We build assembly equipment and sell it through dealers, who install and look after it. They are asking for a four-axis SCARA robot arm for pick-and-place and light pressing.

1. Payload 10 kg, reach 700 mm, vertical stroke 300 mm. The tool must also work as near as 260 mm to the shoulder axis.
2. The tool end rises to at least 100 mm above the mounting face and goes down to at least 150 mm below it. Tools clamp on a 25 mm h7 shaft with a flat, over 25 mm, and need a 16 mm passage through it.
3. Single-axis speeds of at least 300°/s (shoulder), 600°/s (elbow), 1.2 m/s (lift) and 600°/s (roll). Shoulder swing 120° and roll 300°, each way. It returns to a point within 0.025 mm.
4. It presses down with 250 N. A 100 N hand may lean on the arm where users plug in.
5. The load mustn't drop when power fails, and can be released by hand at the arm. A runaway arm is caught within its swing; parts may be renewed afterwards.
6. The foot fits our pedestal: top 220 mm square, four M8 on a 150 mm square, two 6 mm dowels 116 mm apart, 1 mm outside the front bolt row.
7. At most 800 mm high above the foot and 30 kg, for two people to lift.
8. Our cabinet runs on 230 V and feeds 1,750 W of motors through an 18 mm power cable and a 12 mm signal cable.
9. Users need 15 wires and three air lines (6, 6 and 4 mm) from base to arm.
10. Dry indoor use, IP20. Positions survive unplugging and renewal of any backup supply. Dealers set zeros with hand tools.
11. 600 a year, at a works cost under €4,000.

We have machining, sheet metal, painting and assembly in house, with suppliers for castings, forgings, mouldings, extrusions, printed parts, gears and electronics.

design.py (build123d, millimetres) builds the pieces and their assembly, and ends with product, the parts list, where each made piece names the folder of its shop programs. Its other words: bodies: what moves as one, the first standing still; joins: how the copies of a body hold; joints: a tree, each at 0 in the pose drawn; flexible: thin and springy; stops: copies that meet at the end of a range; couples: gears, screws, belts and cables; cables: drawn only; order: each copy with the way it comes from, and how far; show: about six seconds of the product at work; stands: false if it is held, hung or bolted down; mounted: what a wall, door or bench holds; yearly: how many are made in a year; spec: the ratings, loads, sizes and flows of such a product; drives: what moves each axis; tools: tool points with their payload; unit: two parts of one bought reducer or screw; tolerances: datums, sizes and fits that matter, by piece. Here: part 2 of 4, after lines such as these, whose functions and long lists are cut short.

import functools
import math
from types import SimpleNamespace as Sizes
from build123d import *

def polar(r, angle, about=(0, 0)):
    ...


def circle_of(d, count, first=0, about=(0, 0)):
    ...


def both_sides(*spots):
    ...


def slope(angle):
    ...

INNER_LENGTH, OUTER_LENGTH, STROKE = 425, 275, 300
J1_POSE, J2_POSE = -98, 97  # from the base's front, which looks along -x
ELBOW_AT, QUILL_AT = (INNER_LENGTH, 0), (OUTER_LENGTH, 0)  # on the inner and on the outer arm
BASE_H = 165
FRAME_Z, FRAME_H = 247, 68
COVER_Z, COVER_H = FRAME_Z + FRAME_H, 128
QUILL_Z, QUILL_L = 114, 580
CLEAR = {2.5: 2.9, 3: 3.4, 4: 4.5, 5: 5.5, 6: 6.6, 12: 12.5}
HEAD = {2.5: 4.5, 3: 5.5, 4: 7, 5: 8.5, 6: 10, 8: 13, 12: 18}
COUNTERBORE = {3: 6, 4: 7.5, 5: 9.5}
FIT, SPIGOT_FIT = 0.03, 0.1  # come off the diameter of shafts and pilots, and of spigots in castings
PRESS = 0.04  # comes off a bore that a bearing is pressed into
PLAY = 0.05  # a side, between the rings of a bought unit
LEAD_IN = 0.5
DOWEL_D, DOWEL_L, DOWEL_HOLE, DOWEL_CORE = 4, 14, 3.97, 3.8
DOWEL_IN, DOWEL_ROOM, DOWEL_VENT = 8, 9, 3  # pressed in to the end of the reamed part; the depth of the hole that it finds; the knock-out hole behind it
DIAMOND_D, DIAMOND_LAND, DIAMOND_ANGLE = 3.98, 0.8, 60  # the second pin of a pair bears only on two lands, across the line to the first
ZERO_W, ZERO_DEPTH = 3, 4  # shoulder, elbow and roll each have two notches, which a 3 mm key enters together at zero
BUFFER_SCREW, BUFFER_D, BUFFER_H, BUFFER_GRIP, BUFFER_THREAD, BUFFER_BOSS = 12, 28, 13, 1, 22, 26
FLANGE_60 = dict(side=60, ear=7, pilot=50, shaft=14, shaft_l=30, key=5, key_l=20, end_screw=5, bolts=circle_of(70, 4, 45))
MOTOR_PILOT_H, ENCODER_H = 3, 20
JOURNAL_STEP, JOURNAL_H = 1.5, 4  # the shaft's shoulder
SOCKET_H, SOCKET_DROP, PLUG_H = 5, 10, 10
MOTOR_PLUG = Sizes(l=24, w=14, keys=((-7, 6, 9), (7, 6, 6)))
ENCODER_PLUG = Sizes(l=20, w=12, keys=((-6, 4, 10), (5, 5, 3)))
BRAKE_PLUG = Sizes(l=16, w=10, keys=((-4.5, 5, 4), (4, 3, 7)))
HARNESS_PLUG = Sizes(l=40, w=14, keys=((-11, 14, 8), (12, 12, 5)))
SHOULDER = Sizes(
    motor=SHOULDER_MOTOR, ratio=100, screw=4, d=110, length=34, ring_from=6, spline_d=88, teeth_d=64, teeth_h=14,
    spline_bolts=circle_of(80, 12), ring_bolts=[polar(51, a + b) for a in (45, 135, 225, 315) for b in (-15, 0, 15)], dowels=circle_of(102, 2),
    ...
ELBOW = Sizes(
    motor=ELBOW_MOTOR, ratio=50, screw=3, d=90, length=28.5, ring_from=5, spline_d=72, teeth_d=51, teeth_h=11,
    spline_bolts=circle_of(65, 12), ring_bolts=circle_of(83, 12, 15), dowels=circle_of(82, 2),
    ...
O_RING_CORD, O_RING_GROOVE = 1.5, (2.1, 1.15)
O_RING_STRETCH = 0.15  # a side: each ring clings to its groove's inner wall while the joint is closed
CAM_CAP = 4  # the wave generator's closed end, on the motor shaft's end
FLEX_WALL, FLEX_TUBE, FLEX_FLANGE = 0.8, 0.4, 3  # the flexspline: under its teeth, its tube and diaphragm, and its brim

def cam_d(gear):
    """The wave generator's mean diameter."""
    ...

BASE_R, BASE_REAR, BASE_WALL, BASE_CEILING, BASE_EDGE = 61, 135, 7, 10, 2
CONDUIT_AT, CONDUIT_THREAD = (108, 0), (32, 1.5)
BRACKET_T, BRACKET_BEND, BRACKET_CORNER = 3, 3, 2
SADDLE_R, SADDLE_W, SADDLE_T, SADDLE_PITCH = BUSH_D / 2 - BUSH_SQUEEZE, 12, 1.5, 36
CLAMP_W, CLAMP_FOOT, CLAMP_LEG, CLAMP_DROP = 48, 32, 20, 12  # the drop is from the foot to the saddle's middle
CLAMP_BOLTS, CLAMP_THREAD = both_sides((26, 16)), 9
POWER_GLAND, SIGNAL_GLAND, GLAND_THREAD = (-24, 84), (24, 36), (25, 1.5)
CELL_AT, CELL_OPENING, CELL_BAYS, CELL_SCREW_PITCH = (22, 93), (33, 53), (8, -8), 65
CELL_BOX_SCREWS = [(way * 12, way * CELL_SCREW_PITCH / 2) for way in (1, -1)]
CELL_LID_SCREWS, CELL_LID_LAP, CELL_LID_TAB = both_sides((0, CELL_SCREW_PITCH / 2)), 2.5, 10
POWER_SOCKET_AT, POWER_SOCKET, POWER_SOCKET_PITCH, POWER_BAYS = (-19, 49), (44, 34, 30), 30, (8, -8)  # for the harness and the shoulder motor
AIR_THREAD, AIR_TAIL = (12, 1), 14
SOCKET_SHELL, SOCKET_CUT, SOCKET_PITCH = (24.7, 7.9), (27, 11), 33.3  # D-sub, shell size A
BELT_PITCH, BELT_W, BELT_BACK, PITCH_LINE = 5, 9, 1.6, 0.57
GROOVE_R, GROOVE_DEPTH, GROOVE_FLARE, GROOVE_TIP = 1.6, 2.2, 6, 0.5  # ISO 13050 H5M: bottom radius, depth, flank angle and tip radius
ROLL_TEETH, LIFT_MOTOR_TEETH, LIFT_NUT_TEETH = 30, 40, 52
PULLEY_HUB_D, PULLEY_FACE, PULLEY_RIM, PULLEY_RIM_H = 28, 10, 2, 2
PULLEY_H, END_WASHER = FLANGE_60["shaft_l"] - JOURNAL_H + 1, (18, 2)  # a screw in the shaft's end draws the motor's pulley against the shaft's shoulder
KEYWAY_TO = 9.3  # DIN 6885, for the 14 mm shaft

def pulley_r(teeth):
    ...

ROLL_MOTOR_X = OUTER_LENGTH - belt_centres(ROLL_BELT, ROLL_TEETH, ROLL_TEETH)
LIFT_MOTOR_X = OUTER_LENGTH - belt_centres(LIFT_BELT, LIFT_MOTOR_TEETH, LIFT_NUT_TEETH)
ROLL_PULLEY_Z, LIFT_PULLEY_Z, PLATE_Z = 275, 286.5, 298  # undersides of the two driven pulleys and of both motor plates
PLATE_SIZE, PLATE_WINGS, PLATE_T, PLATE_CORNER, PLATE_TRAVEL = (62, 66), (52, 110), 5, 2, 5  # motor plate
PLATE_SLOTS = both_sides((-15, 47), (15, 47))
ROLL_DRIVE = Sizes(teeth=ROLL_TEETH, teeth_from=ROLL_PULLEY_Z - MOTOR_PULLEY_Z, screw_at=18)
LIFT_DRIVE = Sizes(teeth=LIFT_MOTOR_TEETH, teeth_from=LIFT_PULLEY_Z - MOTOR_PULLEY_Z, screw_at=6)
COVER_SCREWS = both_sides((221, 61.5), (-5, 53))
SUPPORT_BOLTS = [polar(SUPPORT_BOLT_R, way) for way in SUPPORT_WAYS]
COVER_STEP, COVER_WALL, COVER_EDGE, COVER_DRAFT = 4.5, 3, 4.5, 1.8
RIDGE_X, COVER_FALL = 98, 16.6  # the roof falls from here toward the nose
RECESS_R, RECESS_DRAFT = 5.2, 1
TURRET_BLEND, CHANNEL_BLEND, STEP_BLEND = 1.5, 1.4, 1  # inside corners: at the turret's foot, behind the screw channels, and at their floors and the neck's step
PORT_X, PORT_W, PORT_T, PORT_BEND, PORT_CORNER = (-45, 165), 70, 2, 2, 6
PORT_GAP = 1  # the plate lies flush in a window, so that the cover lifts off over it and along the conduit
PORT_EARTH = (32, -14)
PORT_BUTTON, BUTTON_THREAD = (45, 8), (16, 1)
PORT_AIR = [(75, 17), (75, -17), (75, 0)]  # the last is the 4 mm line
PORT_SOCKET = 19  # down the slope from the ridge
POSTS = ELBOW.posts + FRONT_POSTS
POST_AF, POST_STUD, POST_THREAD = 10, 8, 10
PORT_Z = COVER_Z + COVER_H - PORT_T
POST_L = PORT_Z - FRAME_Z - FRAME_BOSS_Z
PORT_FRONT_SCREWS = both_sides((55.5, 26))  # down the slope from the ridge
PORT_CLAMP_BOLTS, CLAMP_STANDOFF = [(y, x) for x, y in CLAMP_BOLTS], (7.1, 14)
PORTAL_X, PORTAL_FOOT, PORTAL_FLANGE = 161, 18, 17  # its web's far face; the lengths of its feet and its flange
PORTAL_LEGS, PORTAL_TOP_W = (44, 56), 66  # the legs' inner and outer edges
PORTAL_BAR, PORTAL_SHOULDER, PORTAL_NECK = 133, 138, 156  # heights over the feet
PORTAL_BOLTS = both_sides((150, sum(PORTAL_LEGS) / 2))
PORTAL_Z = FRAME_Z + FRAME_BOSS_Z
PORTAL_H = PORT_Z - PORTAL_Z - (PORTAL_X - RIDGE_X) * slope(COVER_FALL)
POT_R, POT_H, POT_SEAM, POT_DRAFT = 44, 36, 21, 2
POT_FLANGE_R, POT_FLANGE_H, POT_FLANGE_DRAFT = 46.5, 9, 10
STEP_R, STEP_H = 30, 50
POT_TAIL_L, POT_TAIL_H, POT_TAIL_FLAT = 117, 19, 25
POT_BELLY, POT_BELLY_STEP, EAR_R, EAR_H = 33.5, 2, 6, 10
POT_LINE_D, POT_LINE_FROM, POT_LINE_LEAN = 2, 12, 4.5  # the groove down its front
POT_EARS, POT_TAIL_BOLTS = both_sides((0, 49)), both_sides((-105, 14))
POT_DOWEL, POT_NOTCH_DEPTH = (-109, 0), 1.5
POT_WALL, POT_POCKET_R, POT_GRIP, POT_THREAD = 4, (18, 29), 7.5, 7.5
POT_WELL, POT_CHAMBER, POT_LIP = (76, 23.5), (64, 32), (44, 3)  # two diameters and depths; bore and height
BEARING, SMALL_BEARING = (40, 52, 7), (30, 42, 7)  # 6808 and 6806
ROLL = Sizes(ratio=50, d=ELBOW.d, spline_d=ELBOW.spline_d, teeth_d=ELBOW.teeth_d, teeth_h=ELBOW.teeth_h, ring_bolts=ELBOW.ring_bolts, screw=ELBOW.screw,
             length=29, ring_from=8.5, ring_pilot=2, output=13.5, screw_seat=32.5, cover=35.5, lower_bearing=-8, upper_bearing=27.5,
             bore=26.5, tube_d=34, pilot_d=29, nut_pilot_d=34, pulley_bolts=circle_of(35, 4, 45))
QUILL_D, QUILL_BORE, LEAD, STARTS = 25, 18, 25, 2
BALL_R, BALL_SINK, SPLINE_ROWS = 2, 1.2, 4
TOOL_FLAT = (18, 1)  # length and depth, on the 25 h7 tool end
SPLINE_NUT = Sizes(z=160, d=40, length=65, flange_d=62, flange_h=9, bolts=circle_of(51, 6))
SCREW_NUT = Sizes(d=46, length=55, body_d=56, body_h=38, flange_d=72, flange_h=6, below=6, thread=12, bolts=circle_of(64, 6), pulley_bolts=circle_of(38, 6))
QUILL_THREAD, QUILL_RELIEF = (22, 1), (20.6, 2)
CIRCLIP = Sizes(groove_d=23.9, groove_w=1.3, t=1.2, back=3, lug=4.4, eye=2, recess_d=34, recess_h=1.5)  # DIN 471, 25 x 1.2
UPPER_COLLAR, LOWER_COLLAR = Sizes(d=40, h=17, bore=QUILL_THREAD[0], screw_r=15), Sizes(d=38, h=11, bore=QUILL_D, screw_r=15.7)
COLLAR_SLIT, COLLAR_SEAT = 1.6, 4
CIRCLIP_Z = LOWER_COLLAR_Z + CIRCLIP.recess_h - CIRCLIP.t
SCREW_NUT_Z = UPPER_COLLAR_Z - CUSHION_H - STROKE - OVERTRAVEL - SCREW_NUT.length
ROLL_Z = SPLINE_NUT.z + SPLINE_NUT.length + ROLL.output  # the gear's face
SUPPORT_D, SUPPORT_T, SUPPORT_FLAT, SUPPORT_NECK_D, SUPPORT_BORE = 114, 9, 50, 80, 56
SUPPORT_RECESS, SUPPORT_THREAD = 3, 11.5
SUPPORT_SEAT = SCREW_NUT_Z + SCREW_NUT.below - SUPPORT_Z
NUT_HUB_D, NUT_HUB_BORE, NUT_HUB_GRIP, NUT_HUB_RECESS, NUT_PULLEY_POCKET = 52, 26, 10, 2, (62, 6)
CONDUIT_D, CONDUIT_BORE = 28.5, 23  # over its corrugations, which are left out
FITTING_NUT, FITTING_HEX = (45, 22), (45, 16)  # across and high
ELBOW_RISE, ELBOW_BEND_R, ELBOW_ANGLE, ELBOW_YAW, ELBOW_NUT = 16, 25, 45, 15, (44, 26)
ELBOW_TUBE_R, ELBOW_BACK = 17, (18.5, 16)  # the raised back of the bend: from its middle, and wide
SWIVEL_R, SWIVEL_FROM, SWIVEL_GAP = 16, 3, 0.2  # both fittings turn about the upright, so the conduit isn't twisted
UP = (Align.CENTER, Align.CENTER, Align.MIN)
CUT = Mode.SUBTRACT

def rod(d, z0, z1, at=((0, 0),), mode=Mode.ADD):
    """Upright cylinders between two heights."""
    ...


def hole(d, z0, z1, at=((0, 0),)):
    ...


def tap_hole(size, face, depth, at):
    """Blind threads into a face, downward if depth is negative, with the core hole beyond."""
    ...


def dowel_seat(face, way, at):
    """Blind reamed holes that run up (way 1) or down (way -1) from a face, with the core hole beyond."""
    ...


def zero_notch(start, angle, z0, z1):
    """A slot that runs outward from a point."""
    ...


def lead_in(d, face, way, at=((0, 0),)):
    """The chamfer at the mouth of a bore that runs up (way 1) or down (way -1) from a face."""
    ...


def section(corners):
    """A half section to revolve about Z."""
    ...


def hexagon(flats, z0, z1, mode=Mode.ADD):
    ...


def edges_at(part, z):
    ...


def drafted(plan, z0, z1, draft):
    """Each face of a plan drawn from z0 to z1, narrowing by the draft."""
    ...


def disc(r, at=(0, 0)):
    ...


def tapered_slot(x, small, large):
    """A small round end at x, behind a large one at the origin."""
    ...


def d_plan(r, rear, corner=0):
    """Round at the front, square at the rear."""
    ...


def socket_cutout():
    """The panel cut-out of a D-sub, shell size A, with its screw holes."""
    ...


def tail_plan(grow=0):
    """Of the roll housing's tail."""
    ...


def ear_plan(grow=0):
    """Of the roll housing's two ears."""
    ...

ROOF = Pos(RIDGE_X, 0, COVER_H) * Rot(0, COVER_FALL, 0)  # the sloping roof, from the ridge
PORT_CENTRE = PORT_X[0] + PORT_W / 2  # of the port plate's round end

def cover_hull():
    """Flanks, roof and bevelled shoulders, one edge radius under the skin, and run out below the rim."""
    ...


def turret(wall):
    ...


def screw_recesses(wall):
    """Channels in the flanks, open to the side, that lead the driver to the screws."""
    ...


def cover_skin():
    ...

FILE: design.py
@functools.cache
def cover_room():
    """All that the mould's core forms: the room, the turret's bore, the window and the screw holes."""
    depth, front = 28, RIDGE_X + (PORT_X[1] - RIDGE_X) * math.cos(math.radians(COVER_FALL)) + PORT_T / 2
    grow = PORT_GAP + depth * slope(RECESS_DRAFT)
    with BuildPart() as room:
        add(cover_hull().solid().offset_3d([], COVER_EDGE - COVER_WALL))
        split(bisect_by=Plane.XY)
        add(turret(COVER_WALL))
        fillet(room.edges(Select.NEW), TURRET_BLEND + COVER_WALL)
        add(screw_recesses(COVER_WALL), mode=CUT)
        fillet(room.edges(Select.NEW).filter_by(lambda e: e.center().Z > 1), CHANNEL_BLEND)
        window = Pos(PORT_CENTRE, 0) * d_plan(PORT_W / 2 + grow, front - PORT_CENTRE + grow, PORT_CORNER)
        with BuildPart():
            add(drafted(window, COVER_H - depth, COVER_H, RECESS_DRAFT))
            split(bisect_by=Plane(ROOF), keep=Keep.BOTTOM)
        rod(CLEAR[4], 0, COVER_WALL, COVER_SCREWS)
    return room.part


def make_cover():
    with BuildPart() as cover:
        add(cover_skin())
        add(cover_room(), mode=CUT)
    return cover.part


PORT_TANGENT = PORT_BEND * slope(COVER_FALL / 2)  # from the ridge to either end of the bend


def port_plate_faces():
    """The level part, and the sloping part measured from the ridge."""
    with BuildSketch() as level:
        add(Pos(PORT_CENTRE, 0) * d_plan(PORT_W / 2, RIDGE_X - PORT_TANGENT - PORT_CENTRE))
        for d, spots in ((CONDUIT_THREAD[0] + 0.4, [(0, 0)]), (BUTTON_THREAD[0] + 0.3, [PORT_BUTTON]), (AIR_THREAD[0] + 0.3, PORT_AIR), (CLEAR[4], [*POSTS, PORT_EARTH])):
            with Locations(*spots):
                Circle(d / 2, mode=CUT)
    with BuildSketch() as sloping:
        with Locations((PORT_TANGENT, 0)):
            Rectangle(PORT_X[1] - RIDGE_X, PORT_W, align=(Align.MIN, Align.CENTER))
        fillet(sloping.vertices().group_by(Axis.X)[-1], PORT_CORNER)
        add(Pos(PORT_SOCKET, 0) * Rot(0, 0, 90) * socket_cutout(), mode=CUT)
        with Locations(*PORT_FRONT_SCREWS):
            Circle(CLEAR[4] / 2, mode=CUT)
    return level.sketch, sloping.sketch


def make_port_plate():
    level, sloping = port_plate_faces()
    with BuildPart() as plate:
        extrude(level, PORT_T)
        revolve(plate.faces().sort_by(Axis.X)[-1], Axis((RIDGE_X - PORT_TANGENT, 0, -PORT_BEND), (0, 1, 0)), COVER_FALL)
        extrude(Pos(0, 0, -COVER_H) * ROOF * sloping, PORT_T)
        hole(CLAMP_STANDOFF[0], 0, PORT_T, PORT_CLAMP_BOLTS)
    return plate.part


def bent_strip(corners, width):
    """Bracket sheet, bent to the left along the corners of its outer face in XZ."""
    with BuildSketch(Plane.XZ) as side:
        with BuildLine():
            FilletPolyline(*corners, radius=BRACKET_BEND + BRACKET_T)
            offset(amount=BRACKET_T, side=Side.LEFT)
        make_face()
    with BuildPart() as strip:
        extrude(side.sketch, width / 2, both=True)
    return strip.part


def portal_outline(foot, head):
    """The port bracket's web, with its legs run on down to foot and its neck up to head."""
    (inner, outer), top = PORTAL_LEGS, PORTAL_TOP_W / 2
    half = [(inner, PORTAL_BAR), (inner, foot), (outer, foot), (outer, PORTAL_SHOULDER), (top, PORTAL_NECK), (top, head)]
    with BuildSketch() as outline:
        Polygon(*half, *[(-y, z) for y, z in half[::-1]], align=None)
        fillet(outline.vertices().filter_by(lambda v: foot + 1 < v.Y < head - 1), BRACKET_CORNER)
    return outline.sketch


PORTAL_SLOPE = Pos(RIDGE_X - PORTAL_X, 0, PORT_Z - PORTAL_Z) * Rot(0, COVER_FALL, 0)  # the port plate's underside, from the ridge
PORTAL_HOLES = [(x - PORTAL_X, y) for x, y in PORTAL_BOLTS]


def make_port_bracket():
    corners = [(-PORTAL_FOOT, 0), (0, 0), (0, PORTAL_H), polar(PORTAL_FLANGE, 180 - COVER_FALL, (0, PORTAL_H))]
    with BuildPart() as bracket:
        add(bent_strip(corners, 2 * PORTAL_LEGS[1] + 2))
        extrude(Plane.YZ * portal_outline(-1, PORTAL_H + PORTAL_FLANGE), PORTAL_FOOT + 1, both=True, mode=Mode.INTERSECT)
        hole(CLEAR[5], 0, BRACKET_T, PORTAL_HOLES)
        with Locations(PORTAL_SLOPE):
            hole(4, -BRACKET_T, 0, PORT_FRONT_SCREWS)
    return bracket.part


SADDLE_SCREWS = [(way * SADDLE_PITCH / 2, CLAMP_DROP) for way in (1, -1)]  # y, z


def make_harness_bracket():
    """Its foot lies on z = 0, and the bundle runs along Z past its leg."""
    with BuildPart() as bracket:
        add(bent_strip([(SADDLE_R, CLAMP_LEG), (SADDLE_R, 0), (CLAMP_FOOT, 0)], CLAMP_W))
        fillet(bracket.edges().filter_by(lambda e: abs(e.length - BRACKET_T) < 1e-3), BRACKET_CORNER)
        hole(CLEAR[4], 0, BRACKET_T, CLAMP_BOLTS)
        with Locations(Plane.YZ):
            hole(4, SADDLE_R, SADDLE_R + BRACKET_T, SADDLE_SCREWS)
    return bracket.part


POST_RELIEF, POST_TIP = (3.8, 2), 0.6  # diameter and width; chamfer


def make_post():
    with BuildPart() as post:
        hexagon(POST_AF, 0, POST_L)
        relief_r, relief_w = POST_RELIEF[0] / 2, POST_RELIEF[1]
        revolve(section([(0, 0), (relief_r, 0), (relief_r, -relief_w), (2.5, -relief_w), (2.5, -POST_STUD, POST_TIP), (0, -POST_STUD)]), Axis.Z)
        tap_hole(4, POST_L, -POST_THREAD, [(0, 0)])
    return post.part


# ================================================================ roll housing
def tail_wedge(lift):
    """What lies under the sloping belly of the housing's tail."""
    with BuildSketch(Plane.XZ) as wedge:
        knee, foot = Vector(POT_TAIL_FLAT - POT_TAIL_L, lift - POT_TAIL_H), Vector(-STEP_R - 4, lift - POT_BELLY)
        end = knee + (knee - foot) * 0.6
        Polygon(end, (end.X, -60), (POT_R, -60), (POT_R, foot.Y), foot, align=None)
        fillet(wedge.vertices().filter_by(lambda v: knee.X < v.X < 0), 25)
    return Solid.extrude(Pos(0, POT_R, 0) * wedge.sketch.face(), (0, -2 * POT_R, 0))


@functools.cache
def roll_housing_skin():
    lean = slope(POT_DRAFT)
    with BuildSketch(Plane.XZ) as pot:
        seam_r, step_r = POT_R - POT_SEAM * lean, STEP_R - (STEP_H - POT_H) * lean
        Polygon((0, 0), (0, -STEP_H), (step_r, -STEP_H), (STEP_R, -POT_H), (POT_R - 1 - POT_H * lean, -POT_H), (seam_r - 1, -POT_SEAM - 0.5), (seam_r, -POT_SEAM), (POT_R, 0), align=None)
        fillet(pot.vertices().filter_by(lambda v: v.X > 1 and v.Y + v.Z < 0.1 - POT_H), 2)
    with BuildPart() as tail:
        add(drafted(tail_plan(), 0, -POT_TAIL_H, POT_DRAFT))
        fillet(edges_at(tail, -POT_TAIL_H), 1.5)
        with BuildPart():
            add(drafted(tail_plan(-POT_BELLY_STEP), 0, -POT_H, POT_DRAFT))
            add(tail_wedge(0), mode=CUT)
    with BuildPart() as housing:
        add(drafted(ear_plan(), 0, -EAR_H, POT_DRAFT))
        fillet(edges_at(housing, -EAR_H), 1.2)
        add(tail.part)
        revolve(pot.sketch.rotate(Axis.Z, 10), Axis.Z)
        add(drafted(disc(POT_FLANGE_R), 0, -POT_FLANGE_H, POT_FLANGE_DRAFT))
        with Locations(Pos(POT_R, 0, -POT_LINE_FROM) * Rot(0, 180 + POT_LINE_LEAN, 0)):
            Cylinder(POT_LINE_D / 2, POT_H, align=UP, mode=CUT)
    return housing.part


@functools.cache
def roll_housing_pocket():
    """The cored room in the tail."""
    with BuildSketch() as plan:
        add(tapered_slot(ROLL_MOTOR_X - OUTER_LENGTH, *POT_POCKET_R))
        Circle(POT_FLANGE_R, mode=CUT)
        fillet(plan.vertices().filter_by(lambda v: v.X > -POT_FLANGE_R), 4)
    with BuildPart() as pocket:
        add(drafted(plan.sketch, 0, -POT_H, 3))
        add(tail_wedge(POT_WALL), mode=CUT)
    return pocket.part


def roll_housing_bore():
    """The stepped bore, from the top face down."""
    bearing_r, lip_r, lip_z, c = (BEARING[1] - PRESS) / 2, POT_LIP[0] / 2, POT_LIP[1] - STEP_H, LEAD_IN
    well_r, well_z, chamber_r, chamber_z = POT_WELL[0] / 2, -POT_WELL[1], POT_CHAMBER[0] / 2, -POT_CHAMBER[1]
    return [(well_r + c, 0), (well_r, -c), (well_r, well_z), (chamber_r, well_z), (chamber_r, chamber_z),
            (bearing_r, chamber_z, c), (bearing_r, lip_z), (lip_r, lip_z), (lip_r, -STEP_H)]


def make_roll_housing():
    with BuildPart() as housing:
        add(roll_housing_skin())
        add(roll_housing_pocket(), mode=CUT)
        revolve(section([(0, 0), *roll_housing_bore(), (0, -STEP_H)]), Axis.Z, mode=CUT)
        tap_hole(ROLL.screw, 0, -POT_THREAD, ROLL.ring_bolts)
        hole(CLEAR[4], -POT_H, 0, POT_EARS + POT_TAIL_BOLTS)
        hole(COUNTERBORE[4], -POT_H, -POT_GRIP, POT_EARS + POT_TAIL_BOLTS)
        dowel_seat(0, -1, [POT_DOWEL])
        zero_notch((POT_LIP[0] / 2 - ZERO_W, 0), 0, -STEP_H, POT_NOTCH_DEPTH - STEP_H)
    return housing.part


# ================================================================ belt drives
def support_section():
    """Its rim is its pilot in the frame."""
    c, top, rim = LEAD_IN, SUPPORT_SEAT + SUPPORT_RECESS, (SUPPORT_D - SPIGOT_FIT) / 2
    return [(SUPPORT_BORE / 2, 0), (rim, 0, c), (rim, SUPPORT_T, c),
            (SUPPORT_NECK_D / 2, SUPPORT_T), (SUPPORT_NECK_D / 2, top, c), (SCREW_NUT.flange_d / 2, top, c), (SCREW_NUT.flange_d / 2, SUPPORT_SEAT), (SUPPORT_BORE / 2, SUPPORT_SEAT, c)]


def make_nut_support():
    with BuildPart() as support:
        revolve(section(support_section()), Axis.Z)
        split(bisect_by=Plane.YZ.offset(-SUPPORT_FLAT))  # clears the roll motor
        hole(CLEAR[5], 0, SUPPORT_T, SUPPORT_BOLTS)
        tap_hole(4, SUPPORT_SEAT, -SUPPORT_THREAD, SCREW_NUT.bolts)
    return support.part


def motor_plate_flat(bore=FLANGE_60["pilot"]):
    with BuildSketch() as flat:
        Rectangle(*PLATE_SIZE)
        Rectangle(*PLATE_WINGS)
        fillet(flat.vertices(), PLATE_CORNER)
        Circle(bore / 2, mode=CUT)
        with Locations(*PLATE_SLOTS):
            SlotCenterToCenter(PLATE_TRAVEL, CLEAR[5], mode=CUT)
    return flat.sketch


def make_motor_plate():
    with BuildPart() as plate:
        extrude(motor_plate_flat(), PLATE_T)
        lead_in(FLANGE_60["pilot"], PLATE_T, -1)
        hole(5, 0, PLATE_T, FLANGE_60["bolts"])
    return plate.part


def groove_side(teeth, inset=0):
    """Of a groove that opens toward +x: its bottom, both ends of its flank and the end of its tip radius, each moved into the groove by inset."""
    r, along, across = pulley_r(teeth), Vector(polar(1, GROOVE_FLARE)), Vector(polar(1, 90 + GROOVE_FLARE))
    centre = Vector(r - GROOVE_DEPTH + GROOVE_R, 0)
    aside = centre.dot(across) + GROOVE_R + GROOVE_TIP
    tip = across * aside + along * math.sqrt((r - GROOVE_TIP) ** 2 - aside**2)
    points = centre - Vector(GROOVE_R - inset, 0), centre + across * (GROOVE_R - inset), tip - across * (GROOVE_TIP + inset), tip + tip.normalized() * (GROOVE_TIP + inset)
    return [(p.X, p.Y) for p in points]


def grooves(teeth, z):
    bottom, root, shoulder, (x, y) = groove_side(teeth)
    with BuildSketch(mode=Mode.PRIVATE) as groove:
        with BuildLine():
            RadiusArc(bottom, root, GROOVE_R)
            Line(root, shoulder)
            RadiusArc(shoulder, (x, y), -GROOVE_TIP)
            Polyline((x, y), (x + 1, y), (x + 1, 0))
            mirror(about=Plane.XZ)
        make_face()
    with BuildSketch(Plane.XY.offset(z)) as plan:
        with PolarLocations(0, teeth):
            add(groove.sketch)
    extrude(plan.sketch, PULLEY_FACE, dir=(0, 0, 1), mode=CUT)


def motor_pulley_section(drive):
    r, bore, hub, c = pulley_r(drive.teeth), FLANGE_60["shaft"] / 2, PULLEY_HUB_D / 2, LEAD_IN
    rim, low, high = drive.teeth_from - PULLEY_RIM_H, drive.teeth_from, drive.teeth_from + PULLEY_FACE
    return [(bore, 0), (hub, 0, c), (hub, rim), (r + PULLEY_RIM, rim), (r + PULLEY_RIM, low), (r, low), (r, high, c), (hub, high), (hub, PULLEY_H, c), (bore, PULLEY_H, c)]


def motor_pulley(drive):
    """Its rim keeps the belt from dropping; the driven pulley's keeps it from climbing."""
    with BuildPart() as pulley:
        revolve(section(motor_pulley_section(drive)), Axis.Z)
        grooves(drive.teeth, drive.teeth_from)
        Box(KEYWAY_TO, FLANGE_60["key"], PULLEY_H, align=(Align.MIN, Align.CENTER, Align.MIN), mode=CUT)
        with Locations(Plane.YZ):
            hole(4, 0, PULLEY_HUB_D, [(0, drive.screw_at)])
    return pulley.part


def make_roll_motor_pulley():
    with BuildPart() as pulley:
        add(motor_pulley(ROLL_DRIVE))
    return pulley.part


def make_lift_motor_pulley():
    with BuildPart() as pulley:
        add(motor_pulley(LIFT_DRIVE))
    return pulley.part


DRIVEN_H = PULLEY_FACE + PULLEY_RIM_H


def driven_outside(teeth):
    """Teeth and rim of a driven pulley, from its underside."""
    r = pulley_r(teeth)
    return [(r, 0, LEAD_IN), (r, PULLEY_FACE), (r + PULLEY_RIM, PULLEY_FACE), (r + PULLEY_RIM, DRIVEN_H)]


def roll_pulley_section():
    bore = ROLL.pilot_d / 2
    return [(bore, 0, LEAD_IN), *driven_outside(ROLL_TEETH), (bore, DRIVEN_H)]


def make_roll_pulley():
    with BuildPart() as pulley:
        revolve(section(roll_pulley_section()), Axis.Z)
        grooves(ROLL_TEETH, 0)
        hole(CLEAR[3], 0, DRIVEN_H, ROLL.pulley_bolts)
    return pulley.part


NUT_PULLEY_SEAT = SCREW_NUT_Z - LIFT_PULLEY_Z


def nut_pulley_section():
    """Its pocket stands over the roll pulley's screws."""
    bore, top, c = NUT_HUB_BORE / 2, NUT_PULLEY_SEAT + NUT_HUB_RECESS, LEAD_IN
    pocket_r, pocket_h = NUT_PULLEY_POCKET[0] / 2, NUT_PULLEY_POCKET[1]
    return [(bore, pocket_h), (pocket_r, pocket_h), (pocket_r, 0, c), *driven_outside(LIFT_NUT_TEETH),
            (NUT_HUB_D / 2, DRIVEN_H), (NUT_HUB_D / 2, top, c), (SCREW_NUT.d / 2, top, c), (SCREW_NUT.d / 2, NUT_PULLEY_SEAT), (bore, NUT_PULLEY_SEAT)]


def make_nut_pulley():
    with BuildPart() as pulley:
        revolve(section(nut_pulley_section()), Axis.Z)
        grooves(LIFT_NUT_TEETH, 0)
        hole(CLEAR[4], 0, NUT_PULLEY_SEAT, SCREW_NUT.pulley_bolts)
        hole(COUNTERBORE[4], 0, NUT_PULLEY_SEAT - NUT_HUB_GRIP, SCREW_NUT.pulley_bolts)
    return pulley.part


def belt(small, large, centres):
    """From the motor's axis along +x; its teeth are drawn on the free spans only."""
    a, b = pulley_r(small), pulley_r(large)
    tilt = math.degrees(math.asin((b - a) / centres))
    span = centres * math.cos(math.radians(tilt))
    with BuildSketch() as band:
        for grow, mode in ((BELT_BACK, Mode.ADD), (0, CUT)):
            (ax, ay), (bx, by) = polar(a + grow, 90 + tilt), polar(b + grow, 90 + tilt, (centres, 0))
            with BuildLine():
                ThreePointArc((ax, ay), (-a - grow, 0), (ax, -ay))
                Line((ax, -ay), (bx, -by))
                ThreePointArc((bx, -by), (centres + b + grow, 0), (bx, by))
                Line((bx, by), (ax, ay))
            make_face(mode=mode)
        with Locations(*both_sides(*[polar(s, tilt, polar(a + 0.2, 90 + tilt)) for s in range(15, int(span) - 14, BELT_PITCH)])):
            Circle(1.35)
    with BuildPart() as loop:
        extrude(band.sketch, BELT_W)
    return loop.part


# ================================================================ quill collars
def collar_section(collar, stock=0):
    """The stock stays in the bore for the tap."""
    bore, c = collar.bore / 2 - stock, LEAD_IN + stock
    under = [(bore, CIRCLIP.recess_h), (CIRCLIP.recess_d / 2, CIRCLIP.recess_h), (CIRCLIP.recess_d / 2, 0)] if collar is LOWER_COLLAR else [(bore, 0, c)]
    return [*under, (collar.d / 2, 0, LEAD_IN), (collar.d / 2, collar.h, LEAD_IN), (bore, collar.h, c)]


def clamp_collar(collar):
    """Slit toward +x, and drawn shut by an M3 screw from +y."""
    screw = [(-collar.screw_r, collar.h / 2)]
    with BuildPart() as ring:
        revolve(section(collar_section(collar)), Axis.Z)
        Box(collar.d, COLLAR_SLIT, collar.h, align=(Align.MIN, Align.CENTER, Align.MIN), mode=CUT)
        with Locations(Plane((0, 0, 0), x_dir=(-1, 0, 0), z_dir=(0, 1, 0))):
            hole(3, -collar.d, 0, screw)
            hole(CLEAR[3], 0, collar.d, screw)
            hole(COUNTERBORE[3], COLLAR_SEAT, collar.d, screw)
    return ring.part


def make_upper_collar():
    with BuildPart() as collar:
        add(clamp_collar(UPPER_COLLAR))
    return collar.part


def make_lower_collar():
    with BuildPart() as collar:
        add(clamp_collar(LOWER_COLLAR))
    return collar.part


# ================================================================ bought: servo motors, shaft along +z
def motor_outline(motor, relieved=True):
    with BuildSketch() as outline:
        Rectangle(motor.side, motor.side)
        Circle(math.hypot(*motor.bolts[0]) + 6, mode=Mode.INTERSECT)
        for x, y in motor.bolts:
            if relieved:
                SlotCenterPoint((1.2 * x, 1.2 * y), (x, y), 10, mode=CUT)
    return outline.sketch


def socket_heights(motor):
    """Of the power, the encoder and the brake socket."""
    return [SOCKET_DROP - motor.body, -motor.body - motor.brake - ENCODER_H / 2, -motor.body - motor.brake / 2][:3 if motor.brake else 2]


def sink_socket(plug, face):
    """The contact pockets and the thread for a plug's screw, in a face."""
    for x, length, width in plug.keys:
        with Locations(face * Pos(x, 0)):
            Box(length, width, 7, mode=CUT)
    with Locations(face):
        hole(2.5, -6, 0)


def socket_face(motor, z):
    return Location(Plane((motor.side / 2 + SOCKET_H, 0, z), (0, 1, 0), (1, 0, 0)))


def motor_socket(motor, z, plug):
    with Locations(socket_face(motor, z)):
        Box(plug.l, plug.w, SOCKET_H + 6, align=(Align.CENTER, Align.CENTER, Align.MAX))
    sink_socket(plug, socket_face(motor, z))


def keyed_plug(plug):
    with BuildPart() as shell:
        with BuildSketch():
            RectangleRounded(plug.l, plug.w, 2)
        extrude(amount=PLUG_H)
        fillet(edges_at(shell, PLUG_H), 1.5)
        for x, length, width in plug.keys:
            with Locations((x, 0, -3)):
                Box(length - 0.2, width - 0.2, 3, align=UP)
        hole(CLEAR[2.5], 0, PLUG_H)
    return shell.part


POWER_FACES = [Pos(0, -up, POWER_SOCKET[2]) for up in POWER_BAYS]
POWER_SOCKET_INSERTS = [(way * POWER_SOCKET_PITCH / 2, 0) for way in (1, -1)]

def make_power_socket():
    """Ends the power trunk on the rear plate; its two plugs are reached with the plate drawn back."""
    with BuildPart() as socket:
        Box(*POWER_SOCKET, align=UP)
        fillet(socket.edges().filter_by(Axis.Z), 2)
        for plug, face in zip((HARNESS_PLUG, MOTOR_PLUG), POWER_FACES):
            sink_socket(plug, face)
        hole(3, 0, 6, POWER_SOCKET_INSERTS)
    return socket.part


def motor_stator(motor):
    with BuildPart() as stator:
        extrude(motor_outline(motor), -motor.body)
        extrude(motor_outline(motor, relieved=False), -motor.ear)
        revolve(section([(0, 0), ((motor.pilot - FIT) / 2, 0), ((motor.pilot - FIT) / 2, MOTOR_PILOT_H, LEAD_IN), (0, MOTOR_PILOT_H)]), Axis.Z)
        hole(CLEAR[5], -motor.ear, 0, motor.bolts)
        hole(motor.shaft + PLAY, -motor.body, 0)
        hole(motor.shaft + 2 * JOURNAL_STEP + PLAY, -12, MOTOR_PILOT_H)
        hole(motor.side / 2 + 1, 12 - motor.body, -12)
        motor_socket(motor, socket_heights(motor)[0], MOTOR_PLUG)
    return stator.part


def key_centre(motor):
    """Radius of the keyway's floor, and the height of its middle."""
    return motor.shaft / 2 - 0.6 * motor.key, motor.shaft_l - 1 - motor.key_l / 2


def parallel_key(motor):
    with BuildPart() as key:
        with BuildSketch(Plane.YZ):
            SlotOverall(motor.key_l, motor.key, rotation=90)
        extrude(amount=motor.key)
    return key.part


def motor_rotor(motor):
    r, drum, back, end = (motor.shaft - FIT) / 2, motor.side / 4, 12 + PLAY - motor.body, -motor.body - motor.brake - 8
    floor, middle = key_centre(motor)
    with BuildPart() as rotor:
        revolve(section([(0, end), (r, end), (r, back), (drum, back), (drum, -12 - PLAY), (r + JOURNAL_STEP, -12 - PLAY),
                         (r + JOURNAL_STEP, JOURNAL_H), (r, JOURNAL_H), (r, motor.shaft_l, LEAD_IN), (0, motor.shaft_l)]), Axis.Z)
        rod(2 * drum, end, end + 1.5)  # code disc
        if motor.brake:
            rod(2 * drum + 8, -motor.body - 7, -motor.body - 3)  # friction disc
        add(Pos(floor, 0, middle) * parallel_key(motor), mode=CUT)
        hole(motor.end_screw, motor.shaft_l - 14, motor.shaft_l)
    return rotor.part


def motor_brake(motor):
    with BuildPart() as brake:
        extrude(Pos(0, 0, -motor.body) * motor_outline(motor), -motor.brake)
        hole(motor.shaft + 1, -motor.body - motor.brake, -motor.body)
        hole(motor.side / 2 + 10, -motor.body - 7.2, -motor.body - 2.8)
        motor_socket(motor, socket_heights(motor)[2], BRAKE_PLUG)
    return brake.part


def motor_encoder(motor):
    top = -motor.body - motor.brake
    with BuildPart() as encoder:
        rod(motor.side - 6, top - ENCODER_H, top)
        fillet(edges_at(encoder, top - ENCODER_H), 2)
        hole(motor.side / 2 + 4, top - 10, top)
        motor_socket(motor, socket_heights(motor)[1], ENCODER_PLUG)
    return encoder.part


# ================================================================ bought: strain wave reducers
ROLLER = 2.5


def race(r, z):
    """The vee of a crossed roller bearing at radius r, from below."""
    return [(r, z - ROLLER), (r - ROLLER, z), (r, z + ROLLER)]


def o_ring_groove(bore, face, way):
    width, depth = O_RING_GROOVE
    r = bore / 2 + O_RING_STRETCH
    revolve(section([(r, face), (r + width, face), (r + width, face + way * depth), (r, face + way * depth)]), Axis.Z, mode=CUT)


def race_height(joint):
    return (joint.ring_from + joint.length - FLEX_FLANGE) / 2


def spline_outline(gear):
    """The circular spline with the inner ring of the output bearing: up its outside from the race, and down through its teeth."""
    r, teeth, top = (gear.spline_d - FIT) / 2, gear.teeth_d / 2 + PLAY, gear.length - FLEX_FLANGE - 1
    return [*race(r, race_height(gear)), (r, top), (teeth + 1.5, top), (teeth + 1.5, gear.teeth_h), (teeth, gear.teeth_h), (teeth, 0)]


def circular_spline(joint):
    with BuildPart() as ring:
        revolve(section([((joint.spline_d - FIT) / 2, 0, LEAD_IN), *spline_outline(joint)]), Axis.Z)
        hole(joint.screw, 0, 9, joint.spline_bolts)
        hole(DOWEL_D + FIT, 0, DOWEL_ROOM, [joint.spline_dowel])
        lead_in(DOWEL_D + FIT, 0, 1, [joint.spline_dowel])
        o_ring_groove(joint.o_rings[0], 0, 1)
    return ring.part


def output_ring(joint):
    bore, r, top = joint.spline_d / 2 + PLAY, (joint.d - FIT) / 2, joint.length - FLEX_FLANGE
    with BuildPart() as ring:
        revolve(section([(r, top), (r, joint.ring_from, LEAD_IN), (bore, joint.ring_from), *race(bore, race_height(joint)), (bore, top)]), Axis.Z)
        hole(joint.screw, top - 10, top, joint.ring_bolts)
        hole(DOWEL_D + FIT, joint.length - DOWEL_ROOM, top, joint.dowels)
    return ring.part


def hat_recess_r(gear):
    return gear.spline_d / 2 - 2


def hat(gear):
    """A flexspline: teeth, a thin tube, a diaphragm and the brim that is screwed down."""
    teeth, r, top, under = gear.teeth_d / 2, (gear.d - FIT) / 2, gear.length, gear.length - FLEX_FLANGE
    bore, recess = teeth - FLEX_WALL, hat_recess_r(gear)
    with BuildPart() as flex:
        revolve(section([(bore, 1), (teeth, 1), (teeth, gear.teeth_h), (bore + FLEX_TUBE, gear.teeth_h + 1), (bore + FLEX_TUBE, under), (r, under), (r, top, LEAD_IN),
                         (recess, top), (recess, under + FLEX_TUBE), (bore, under + FLEX_TUBE)]), Axis.Z)
        hole(CLEAR[gear.screw], under, top, gear.ring_bolts)
    return flex.part


def flexspline(joint):
    with BuildPart() as flex:
        add(hat(joint))
        hole(DOWEL_D + FIT, joint.length - FLEX_FLANGE, joint.length, joint.dowels)
        lead_in(DOWEL_D + FIT, joint.length, -1, joint.dowels)
        o_ring_groove(joint.o_rings[1], joint.length, -1)
    return flex.part


def shaft_end(joint):
    """Height of the motor shaft's end over the reducer's mounting face."""
    return joint.motor.shaft_l - joint.spigot_h - joint.seat


def wave_generator(joint):
    """The elliptical cam with its thin ball bearing, drawn round and as one."""
    motor, r, top = joint.motor, cam_d(joint) / 2, joint.teeth_h - 1
    bore, hub, cap = motor.shaft / 2, motor.shaft / 2 + 6, shaft_end(joint) + CAM_CAP
    with BuildPart() as cam:
        revolve(section([(bore, 2, LEAD_IN), (r, 2, LEAD_IN), (r, top), (r - 1.5, top), (r - 1.5, top - 1.5), (r - 6, top - 1.5), (r - 6, top), (hub, top), (hub, cap, LEAD_IN),
                         (CLEAR[motor.end_screw] / 2, cap), (CLEAR[motor.end_screw] / 2, shaft_end(joint)), (bore, shaft_end(joint))]), Axis.Z)
        Box(key_centre(motor)[0] + motor.key + 0.3, motor.key, shaft_end(joint), align=(Align.MIN, Align.CENTER, Align.MIN), mode=CUT)
    return cam.part


def shaft_seal(joint):
    lip, r, h = (joint.motor.shaft - FIT) / 2, joint.seal_d / 2, joint.seal_h
    with BuildPart() as seal:
        revolve(section([(lip + 1, 0), (r, 0, LEAD_IN), (r, h), (r - 1.2, h), (r - 1.2, 1.5), (lip + 2, 1.5), (lip + 1.5, h - 1), (lip, h - 1), (lip, h - 2)]), Axis.Z)
    return seal.part


def o_ring(bore, cord=O_RING_CORD):
    with BuildPart() as ring:
        Torus((bore + cord) / 2, cord / 2)
    return ring.part


RING_SHOULDER = 1.3  # bears on one ring of a ball bearing
ROLL_SHAFT_FACE = ROLL_PULLEY_Z - ROLL_Z


def make_roll_spline():
    """The output: the circular spline on its flange, which holds the lower input bearing."""
    r, pilot, seat, face, floor = (ROLL.spline_d - FIT) / 2, ROLL.nut_pilot_d / 2, SMALL_BEARING[1] / 2, -ROLL.output, ROLL.lower_bearing
    with BuildPart() as ring:
        revolve(section([(pilot, face, LEAD_IN), (r, face, LEAD_IN), *spline_outline(ROLL), (seat, 0), (seat, floor),
                         (seat - RING_SHOULDER, floor), (seat - RING_SHOULDER, floor - 1), (pilot, floor - 1)]), Axis.Z)
        hole(4, face, face + 8, SPLINE_NUT.bolts)
    return ring.part


def make_roll_bearing_ring():
    """The fixed ring of the crossed roller bearing, with its pilot for the housing."""
    bore, r, pilot, top = ROLL.spline_d / 2 + PLAY, (ROLL.d - FIT) / 2, (POT_WELL[0] - FIT) / 2, ROLL.length - FLEX_FLANGE
    foot = ROLL.ring_from - ROLL.ring_pilot
    with BuildPart() as ring:
        revolve(section([(r, top), (r, ROLL.ring_from, LEAD_IN), (pilot, ROLL.ring_from), (pilot, foot, 0.3), (bore, foot), *race(bore, race_height(ROLL)), (bore, top)]), Axis.Z)
        hole(CLEAR[ROLL.screw], ROLL.ring_from, top, ROLL.ring_bolts)
    return ring.part


def make_roll_input_cover():
    """It lies on the flexspline's brim, and holds the upper input bearing."""
    r, pilot, seat, low = (ROLL.d - FIT) / 2, hat_recess_r(ROLL) - FIT / 2, BEARING[1] / 2, ROLL.upper_bearing
    hub, lip = POT_WELL[0] / 2 - 0.5, low + BEARING[2]
    with BuildPart() as cover:
        revolve(section([(seat, low), (pilot, low), (pilot, ROLL.length), (r, ROLL.length), (r, ROLL.screw_seat, LEAD_IN), (hub, ROLL.screw_seat), (hub, ROLL.cover, LEAD_IN),
                         (seat - RING_SHOULDER, ROLL.cover), (seat - RING_SHOULDER, lip), (seat, lip)]), Axis.Z)
        hole(CLEAR[ROLL.screw], ROLL.length, ROLL.screw_seat, ROLL.ring_bolts)
    return cover.part


def make_roll_wave_generator():
    """The cam on its hollow shaft, with a shoulder toward each bearing; drawn round and as one with its thin ball bearing."""
    r, bore, tube, pilot, face = cam_d(ROLL) / 2, ROLL.bore / 2, ROLL.tube_d / 2, (ROLL.pilot_d - FIT) / 2, ROLL_SHAFT_FACE
    sleeve, hub, low, top, collar = SMALL_BEARING[0] / 2, BEARING[0] / 2, ROLL.lower_bearing + SMALL_BEARING[2], ROLL.teeth_h - 1, ROLL.upper_bearing - 4
    with BuildPart() as cam:
        revolve(section([(bore, ROLL.lower_bearing), (sleeve, ROLL.lower_bearing), (sleeve, low), (sleeve + RING_SHOULDER, low), (sleeve + RING_SHOULDER, 2), (r, 2, LEAD_IN), (r, top),
                         (tube, top), (tube, collar), (hub + RING_SHOULDER, collar), (hub + RING_SHOULDER, ROLL.upper_bearing), (hub, ROLL.upper_bearing),
                         (hub, face), (pilot, face), (pilot, face + 3, LEAD_IN), (bore, face + 3)]), Axis.Z)
        hole(3, face - 9.5, face, ROLL.pulley_bolts)
    return cam.part


# ================================================================ bought: ball screw spline
BALL_PATH = QUILL_D / 2 - BALL_SINK + BALL_R
SPLINE_BALLS = circle_of(2 * BALL_PATH, SPLINE_ROWS, 45)


def make_quill():
    r = (QUILL_D - FIT) / 2
    with BuildPart() as turn:
        with BuildSketch(Plane.XZ):
            with Locations((BALL_PATH + 0.3, 0)):
                Circle(BALL_R)
        sweep(path=Wire([Edge.make_helix(LEAD, LEAD, BALL_PATH + 0.3)]), is_frenet=True)
    first = SPLINE_NUT.z - QUILL_Z
    shoulder, stud, (relief_d, relief_w) = QUILL_L - UPPER_COLLAR.h, QUILL_THREAD[0] / 2, QUILL_RELIEF
    groove = CIRCLIP_Z - QUILL_Z
    turns = math.ceil((shoulder + BALL_R - first) / LEAD)  # they run out at the shoulder, where the nut goes on
    with BuildPart() as quill:
        revolve(section([(QUILL_BORE / 2, 0, LEAD_IN), (r, 0, LEAD_IN),
                         (r, groove), (CIRCLIP.groove_d / 2, groove), (CIRCLIP.groove_d / 2, groove + CIRCLIP.groove_w), (r, groove + CIRCLIP.groove_w),
                         (r, shoulder, 0.3), (relief_d / 2, shoulder), (relief_d / 2, shoulder + relief_w), (stud, shoulder + relief_w),
                         (stud, QUILL_L, LEAD_IN), (QUILL_BORE / 2, QUILL_L, LEAD_IN)]), Axis.Z)
        hole(2 * BALL_R, 0, QUILL_L, SPLINE_BALLS)
        add([Pos(0, 0, first + k * LEAD) * Rot(0, 0, 45 + start * 360 / STARTS) * turn.part for k in range(turns) for start in range(STARTS)], mode=CUT)
        with Locations((0, TOOL_FLAT[1] - r, 4)):
            Box(QUILL_D, 4, TOOL_FLAT[0], align=(Align.CENTER, Align.MAX, Align.MIN), mode=CUT)
    return quill.part


def make_circlip():
    """As it sits in its groove, open toward +x."""
    r, wane, gap = CIRCLIP.groove_d / 2, 0.7, 2
    with BuildPart() as ring:
        rod(2 * (r + CIRCLIP.back - wane), 0, CIRCLIP.t, [(-wane, 0)])
        eyes = both_sides(polar(r + CIRCLIP.lug / 2, 14))
        rod(CIRCLIP.lug, 0, CIRCLIP.t, both_sides(polar(r + CIRCLIP.lug / 2 - 0.1, 14)))
        hole(CIRCLIP.eye, 0, CIRCLIP.t, eyes)
        hole(CIRCLIP.groove_d, 0, CIRCLIP.t)
        Box(QUILL_D, 2 * gap, CIRCLIP.t, align=(Align.MIN, Align.CENTER, Align.MIN), mode=CUT)
    return ring.part


def make_spline_nut():
    nut, bore, pilot = SPLINE_NUT, QUILL_D / 2 + PLAY, (ROLL.nut_pilot_d - FIT) / 2
    r, under = (nut.d - FIT) / 2, nut.length - nut.flange_h
    with BuildPart() as sleeve:
        revolve(section([(bore, 0, LEAD_IN), (r, 0, LEAD_IN), (r, under), (nut.flange_d / 2, under, LEAD_IN), (nut.flange_d / 2, nut.length, LEAD_IN),
                         (pilot, nut.length), (pilot, nut.length + 2, LEAD_IN), (bore, nut.length + 2, LEAD_IN)]), Axis.Z)
        rod(2 * (BALL_R - PLAY), 6, nut.length - 6, SPLINE_BALLS)  # the rows of balls
        hole(CLEAR[4], under, nut.length, nut.bolts)
        hole(COUNTERBORE[4], under, under + 4.5, nut.bolts)
        rim = FRAME_Z - STEP_H - nut.z
        zero_notch((r + ZERO_W / 2 - 1, 0), 0, rim - 6, rim + POT_NOTCH_DEPTH)
    return sleeve.part


def screw_nut_race(r):
    """The two ball rows of the nut's support bearing, from below."""
    return [corner for z in (SCREW_NUT.below + 10, SCREW_NUT.below + SCREW_NUT.body_h - 10) for corner in race(r, z)]


def make_screw_nut():
    nut, bore, r = SCREW_NUT, QUILL_D / 2 + PLAY, (SCREW_NUT.d - FIT) / 2
    with BuildPart() as sleeve:
        revolve(section([(bore, 0, LEAD_IN), (r, 0, LEAD_IN), *screw_nut_race(r), (r, nut.length, LEAD_IN), (bore, nut.length, LEAD_IN)]), Axis.Z)
        hole(4, 0, nut.thread, nut.pulley_bolts)
    return sleeve.part


def make_screw_nut_bearing():
    nut, bore, flange_r = SCREW_NUT, SCREW_NUT.d / 2 + PLAY, (SCREW_NUT.flange_d - FIT) / 2
    low, flange_top, top = nut.below, nut.below + nut.flange_h, nut.below + nut.body_h
    with BuildPart() as ring:
        revolve(section([(bore, top), (nut.body_d / 2, top, LEAD_IN), (nut.body_d / 2, flange_top), (flange_r, flange_top, LEAD_IN), (flange_r, low, LEAD_IN), (bore, low), *screw_nut_race(bore)]), Axis.Z)
        hole(CLEAR[4], low, flange_top, nut.bolts)
    return ring.part


def bearing_ring(sizes, outer):
    bore, r, h = sizes[0] / 2, sizes[1] / 2, sizes[2]
    part = bore + 1.8 + PLAY * outer
    track = [(part, 0), (part, h / 2 - 1), (part - 1, h / 2), (part, h / 2 + 1), (part, h)]
    side = r if outer else bore
    with BuildPart() as ring:
        revolve(section([(side, h, 0.3), (side, 0, 0.3), *track]), Axis.Z)
    return ring.part


def make_stop_buffer():
    """The screw's head fills it, and backs its wall from end to end."""
    shank, head = CLEAR[BUFFER_SCREW] / 2, HEAD[BUFFER_SCREW] / 2
    with BuildPart() as buffer:
        revolve(section([(shank, 0), (BUFFER_D / 2, 0), (BUFFER_D / 2, BUFFER_H, LEAD_IN), (head, BUFFER_H), (head, BUFFER_GRIP), (shank, BUFFER_GRIP)]), Axis.Z)
    return buffer.part


# ================================================================ bought: fittings, panel face at z = 0
FITTING_TAIL, GLAND_TAIL, BUTTON_TAIL, SOCKET_TAIL = 10, 9, 22, 9
CONDUIT_GRIP = 16


def fitting_nut(d, h):
    """The ribbed nut that locks the conduit."""
    with BuildPart() as nut:
        rod(d, 0, h)
        fillet(edges_at(nut, h), 4)
        chamfer(edges_at(nut, 0), 1)
        hole(3, 3, h, circle_of(d + 1.6, 18))
        hole(CONDUIT_D + 0.2, h - CONDUIT_GRIP, h)
    return nut.part


def swivel_sleeve(top, play=0, mode=Mode.ADD):
    """The sleeve of a fitting's turning half, or its room in the fixed half; a bead keeps it in."""
    r = SWIVEL_R + play
    revolve(section([(0, SWIVEL_FROM - play), (r, SWIVEL_FROM - play), *race(r, (SWIVEL_FROM + top) / 2), (r, top), (0, top)]), Axis.Z, mode=mode)


def make_straight_fitting():
    flats, top = FITTING_HEX
    with BuildPart() as fitting:
        rod(CONDUIT_THREAD[0], -FITTING_TAIL, 0)
        hexagon(flats, 0, top - SWIVEL_GAP)
        rod(flats + 5, -FITTING_TAIL, top, mode=Mode.INTERSECT)
        swivel_sleeve(top, PLAY, CUT)
        hole(CONDUIT_BORE, -FITTING_TAIL, top)
    return fitting.part


def make_straight_swivel():
    top = FITTING_HEX[1]
    with BuildPart() as swivel:
        swivel_sleeve(top)
        add(Pos(0, 0, top) * fitting_nut(*FITTING_NUT))
        hole(CONDUIT_BORE, 0, top + FITTING_NUT[1])
    return swivel.part


# The end of the angled fitting's bend; the fitting leans toward its -x
BEND_END = Pos(-ELBOW_BEND_R, 0, ELBOW_RISE) * Rot(0, -ELBOW_ANGLE, 0) * Pos(ELBOW_BEND_R, 0, 0)
ELBOW_NECK = 3


def make_angled_fitting():
    top = ELBOW_RISE - SWIVEL_GAP
    with BuildPart() as fitting:
        rod(CONDUIT_THREAD[0], -FITTING_TAIL, 0)
        revolve(section([(0, 0), (ELBOW_NUT[0] / 2, 0), (ELBOW_NUT[0] / 2, top, 2), (0, top)]), Axis.Z)
        swivel_sleeve(ELBOW_RISE, PLAY, CUT)
        hole(CONDUIT_BORE, -FITTING_TAIL, top)
    return fitting.part


def make_angled_swivel():
    bend, start = Axis((-ELBOW_BEND_R, 0, ELBOW_RISE), (0, -1, 0)), Pos(0, 0, ELBOW_RISE)
    with BuildSketch() as tube:
        Circle(ELBOW_TUBE_R)
        RectangleRounded(*ELBOW_BACK, 2, align=(Align.MIN, Align.CENTER))
    with BuildPart() as swivel:
        swivel_sleeve(ELBOW_RISE)
        revolve(start * tube.sketch, bend, ELBOW_ANGLE)
        extrude(BEND_END * tube.sketch, ELBOW_NECK)
        add(BEND_END * Pos(0, 0, ELBOW_NECK) * fitting_nut(*ELBOW_NUT))
        hole(CONDUIT_BORE, 0, ELBOW_RISE)
        revolve(start * disc(CONDUIT_BORE / 2), bend, ELBOW_ANGLE, mode=CUT)
        extrude(BEND_END * disc(CONDUIT_BORE / 2), 30, mode=CUT)
    return swivel.part


def locknut(thread, flats, h):
    with BuildPart() as nut:
        hexagon(flats, 0, h)
        hole(thread[0], 0, h)
    return nut.part


GLAND_L, POWER_TRUNK, SIGNAL_TRUNK = 36, 18, 12


def cable_gland(trunk):
    """With its seal closed on the trunk."""
    with BuildPart() as cap:
        hexagon(29, 14, GLAND_L)
        with BuildSketch(Plane.XZ) as dome:
            Polygon((0, 14), (16, 14), (16, GLAND_L), (0, GLAND_L), align=None)
            fillet(dome.vertices().filter_by(lambda v: v.X > 1 and v.Y + v.Z > 20), 7)
        revolve(axis=Axis.Z, mode=Mode.INTERSECT)
    with BuildPart() as gland:
        rod(GLAND_THREAD[0], -GLAND_TAIL, 14)
        rod(33, 0, 2)
        hexagon(29, 2, 8)
        add(cap.part)
        hole(trunk, -GLAND_TAIL, GLAND_L)
    return gland.part


def air_fitting(tube):
    with BuildPart() as fitting:
        rod(AIR_THREAD[0], -AIR_TAIL, 0)
        hexagon(13, 0, 3)
        rod(tube + 6, 3, 6)
        rod(tube + 2, 6, 7)
        rod(tube + 5.5, 7, 8)  # release ring
        hole(tube + 0.1, -AIR_TAIL, 8)
    return fitting.part


def make_release_button():
    with BuildPart() as button:
        rod(24, 0, 4)
        with Locations((0, 0, 3)):
            Sphere(11, arc_size1=0, align=UP)
        rod(BUTTON_THREAD[0], -12, 0)
        rod(14, -BUTTON_TAIL, -12)
    return button.part


SOCKET_SCREWS = [(way * SOCKET_PITCH / 2, 0) for way in (1, -1)]


def make_user_socket():
    """Mounted from behind, its flange against the panel's back at z = 0."""
    with BuildPart() as socket:
        with BuildSketch() as shell:
            Trapezoid(*SOCKET_SHELL, 80)
            fillet(shell.vertices(), 2)
        extrude(amount=6)
        extrude(Pos(0, 0, 1) * offset(shell.sketch, -0.6, mode=Mode.PRIVATE), 5, mode=CUT)
        extrude(shell.sketch, -SOCKET_TAIL)
        with BuildSketch():
            RectangleRounded(SOCKET_PITCH + 6, 12.5, 1.5)
        extrude(amount=-1)
        rod(5.5, -5, 0, SOCKET_SCREWS)
        hole(3, -5, 0, SOCKET_SCREWS)
    return socket.part


CELL_D, CELL_L, CELL_SINK = 14.5, 50.5, 5.5  # size AA; its axis behind the rear plate
CELL_BOX, CELL_BOX_WALL, CELL_BOX_EARS = (36, 57, 18), 1.5, (8, 6)  # the ears' length and height
CELL_INSERTS = [(y, -z) for y, z in CELL_BOX_SCREWS + CELL_LID_SCREWS]


def make_cell():
    with BuildPart() as cell:
        revolve(section([(0, -CELL_L / 2), (CELL_D / 2, -CELL_L / 2, 0.5), (CELL_D / 2, CELL_L / 2, 0.5), (0, CELL_L / 2)]), Axis.Z)
    return cell.part


def make_cell_box():
    """Shut toward the mains inside. Each cell lies in a cradle, under the lid, between spring contacts that are drawn as pads."""
    width, length, depth = CELL_BOX
    with BuildPart() as box:
        Box(*CELL_BOX, align=UP)
        Box(width, CELL_SCREW_PITCH + CELL_BOX_EARS[0], CELL_BOX_EARS[1], align=UP)
        Box(*CELL_OPENING, depth - CELL_BOX_WALL, align=UP, mode=CUT)
        with Locations((0, 0, CELL_SINK)):
            Box(width, CELL_L / 2, depth - CELL_SINK, align=UP)
        with Locations(Plane.XZ):
            hole(CELL_D, -CELL_L / 2, CELL_L / 2, [(bay, CELL_SINK) for bay in CELL_BAYS])
            for way in (1, -1):
                rod(6, way * CELL_L / 2, way * length / 2, [(bay, CELL_SINK) for bay in CELL_BAYS])
        hole(3, 0, CELL_BOX_EARS[1], CELL_INSERTS)
    return box.part


def make_harness_saddle():
    """About the bundle's axis, from its own middle; its ears lie on the bracket's leg."""
    with BuildSketch() as strap:
        add(d_plan(SADDLE_R + SADDLE_T, SADDLE_R))
        with Locations((SADDLE_R, 0)):
            Rectangle(SADDLE_T, CLAMP_W - 2, align=(Align.MAX, Align.CENTER))
        add(d_plan(SADDLE_R, SADDLE_R), mode=CUT)
    with BuildPart() as saddle:
        extrude(strap.sketch, SADDLE_W / 2, both=True)
        with Locations(Plane.YZ):
            hole(CLEAR[4], SADDLE_R - SADDLE_T, SADDLE_R, [(y, 0) for y, z in SADDLE_SCREWS])
    return saddle.part


LUG_T, LUG_L = 0.8, 16


def make_earth_lug():
    with BuildPart() as lug:
        rod(8, 0, LUG_T)
        Box(LUG_L - 6, 4, LUG_T, align=(Align.MIN, Align.CENTER, Align.MIN))
        with Locations(Plane.YZ):
            rod(4.6, LUG_L - 8, LUG_L, [(0, 2.3)])
        hole(4.3, 0, LUG_T)
    return lug.part


# ================================================================ bought: standard fasteners
KEY_SIZE = {2.5: 2, 3: 2.5, 4: 3, 5: 4, 6: 5, 8: 6, 12: 10}
WASHER_T, SERRATED_T = 1, 0.5


@functools.cache
def cap_screw(size, length):
    with BuildPart() as screw:
        revolve(section([(0, -length), (size / 2, -length, 0.4), (size / 2, 0), (HEAD[size] / 2, 0), (HEAD[size] / 2, size, size / 10), (0, size)]), Axis.Z)
        hexagon(KEY_SIZE[size], 0.45 * size, size, CUT)
    return screw.part


def button_screw(length):
    with BuildPart() as screw:
        revolve(section([(0, -length), (2, -length, 0.4), (2, 0), (3.8, 0), (3.8, 0.4), (3, 1.5), (1.6, 2.2), (0, 2.2)]), Axis.Z)
        hexagon(2.5, 0.9, 2.2, CUT)
    return screw.part


def countersunk_screw(length):
    with BuildPart() as screw:
        revolve(section([(0, -length), (1.5, -length, 0.3), (1.5, -1.86), (3.36, 0), (0, 0)]), Axis.Z)
        hexagon(2, -1.1, 0, CUT)
    return screw.part


def set_screw(length):
    with BuildPart() as screw:
        revolve(section([(0, -length), (2, -length, 0.45), (2, 0), (0, 0)]), Axis.Z)
        hexagon(2, -2.3, 0, CUT)
    return screw.part


def washer_screw(size, length, washer_d, washer_t=WASHER_T):
    """With a captive washer, from the washer's face; the length is from the head."""
    with BuildPart() as screw:
        add(Pos(0, 0, washer_t) * cap_screw(size, length))
        rod(washer_d, 0, washer_t)
    return screw.part


def make_screw_lock():
    """Holds the D-sub socket, and takes the plug's locking screw."""
    with BuildPart() as lock:
        hexagon(5, 0, 4)
        rod(3, -6, 0)
        hole(2.85, 0.8, 4)
    return lock.part


def make_dowel():
    with BuildPart() as pin:
        revolve(section([(0, 0), (DOWEL_D / 2, 0, 0.4), (DOWEL_D / 2, DOWEL_L, 0.4), (0, DOWEL_L)]), Axis.Z)
    return pin.part


def make_diamond_pin():
    """A dowel whose free end is ground to a rhombus, with its lands on Y."""
    half_length = DIAMOND_D / 2 + DIAMOND_LAND / 2 / slope(DIAMOND_ANGLE / 2)
    with BuildPart() as pin:
        add(make_dowel())
        with BuildSketch(Plane.XY.offset(DOWEL_IN), mode=Mode.PRIVATE) as head:
            Polygon(*[polar(r, 90 * k) for k, r in enumerate(2 * [half_length * slope(DIAMOND_ANGLE / 2), half_length])], align=None)
            Circle(DIAMOND_D / 2, mode=Mode.INTERSECT)
        with BuildPart(mode=Mode.INTERSECT):
            rod(DOWEL_D, 0, DOWEL_IN)
            extrude(head.sketch, DOWEL_L - DOWEL_IN)
    return pin.part


# ================================================================ places
ON_BASE = Location()
ON_INNER = Rot(0, 0, 180 + J1_POSE)
ON_OUTER = ON_INNER * Pos(*ELBOW_AT) * Rot(0, 0, J2_POSE)
ON_QUILL = ON_OUTER * Pos(*QUILL_AT)
FLIP = Rot(180, 0, 0)
PORT_TOP = PORT_Z + PORT_T

ON_REAR = Location(Plane.YZ.offset(BASE_REAR))  # the rear plate's inner face
ON_PORTS = ON_OUTER * Pos(0, 0, PORT_Z)  # the port plate's underside
ON_PORT_SLOPE = ON_PORTS * Pos(0, 0, -COVER_H) * ROOF
ON_PORT_SOCKET = ON_PORT_SLOPE * Pos(PORT_SOCKET, 0) * Rot(0, 0, 90)
ON_FITTING = ON_PORTS * Pos(0, 0, PORT_T) * Rot(0, 0, ELBOW_YAW)
SHOULDER_FLANGE, ELBOW_FLANGE = Pos(0, 0, BASE_H), ON_OUTER * Pos(0, 0, FRAME_Z) * FLIP
SHOULDER_GEAR, ELBOW_GEAR = SHOULDER_FLANGE * Pos(0, 0, SHOULDER.seat), ELBOW_FLANGE * Pos(0, 0, ELBOW.seat)
ELBOW_OUTPUT = ELBOW_GEAR * Rot(0, 0, J2_POSE)
SHOULDER_OUTPUT = SHOULDER_GEAR * ON_INNER
J1_MOTOR, J2_MOTOR = SHOULDER_FLANGE * Pos(0, 0, -SHOULDER.spigot_h), ELBOW_FLANGE * Pos(0, 0, -ELBOW.spigot_h)
J3_MOTOR = ON_OUTER * Pos(LIFT_MOTOR_X, 0, PLATE_Z + PLATE_T) * Rot(0, 0, -90) * FLIP
J4_MOTOR = ON_OUTER * Pos(ROLL_MOTOR_X, 0, PLATE_Z + PLATE_T) * Rot(0, 0, 90) * FLIP
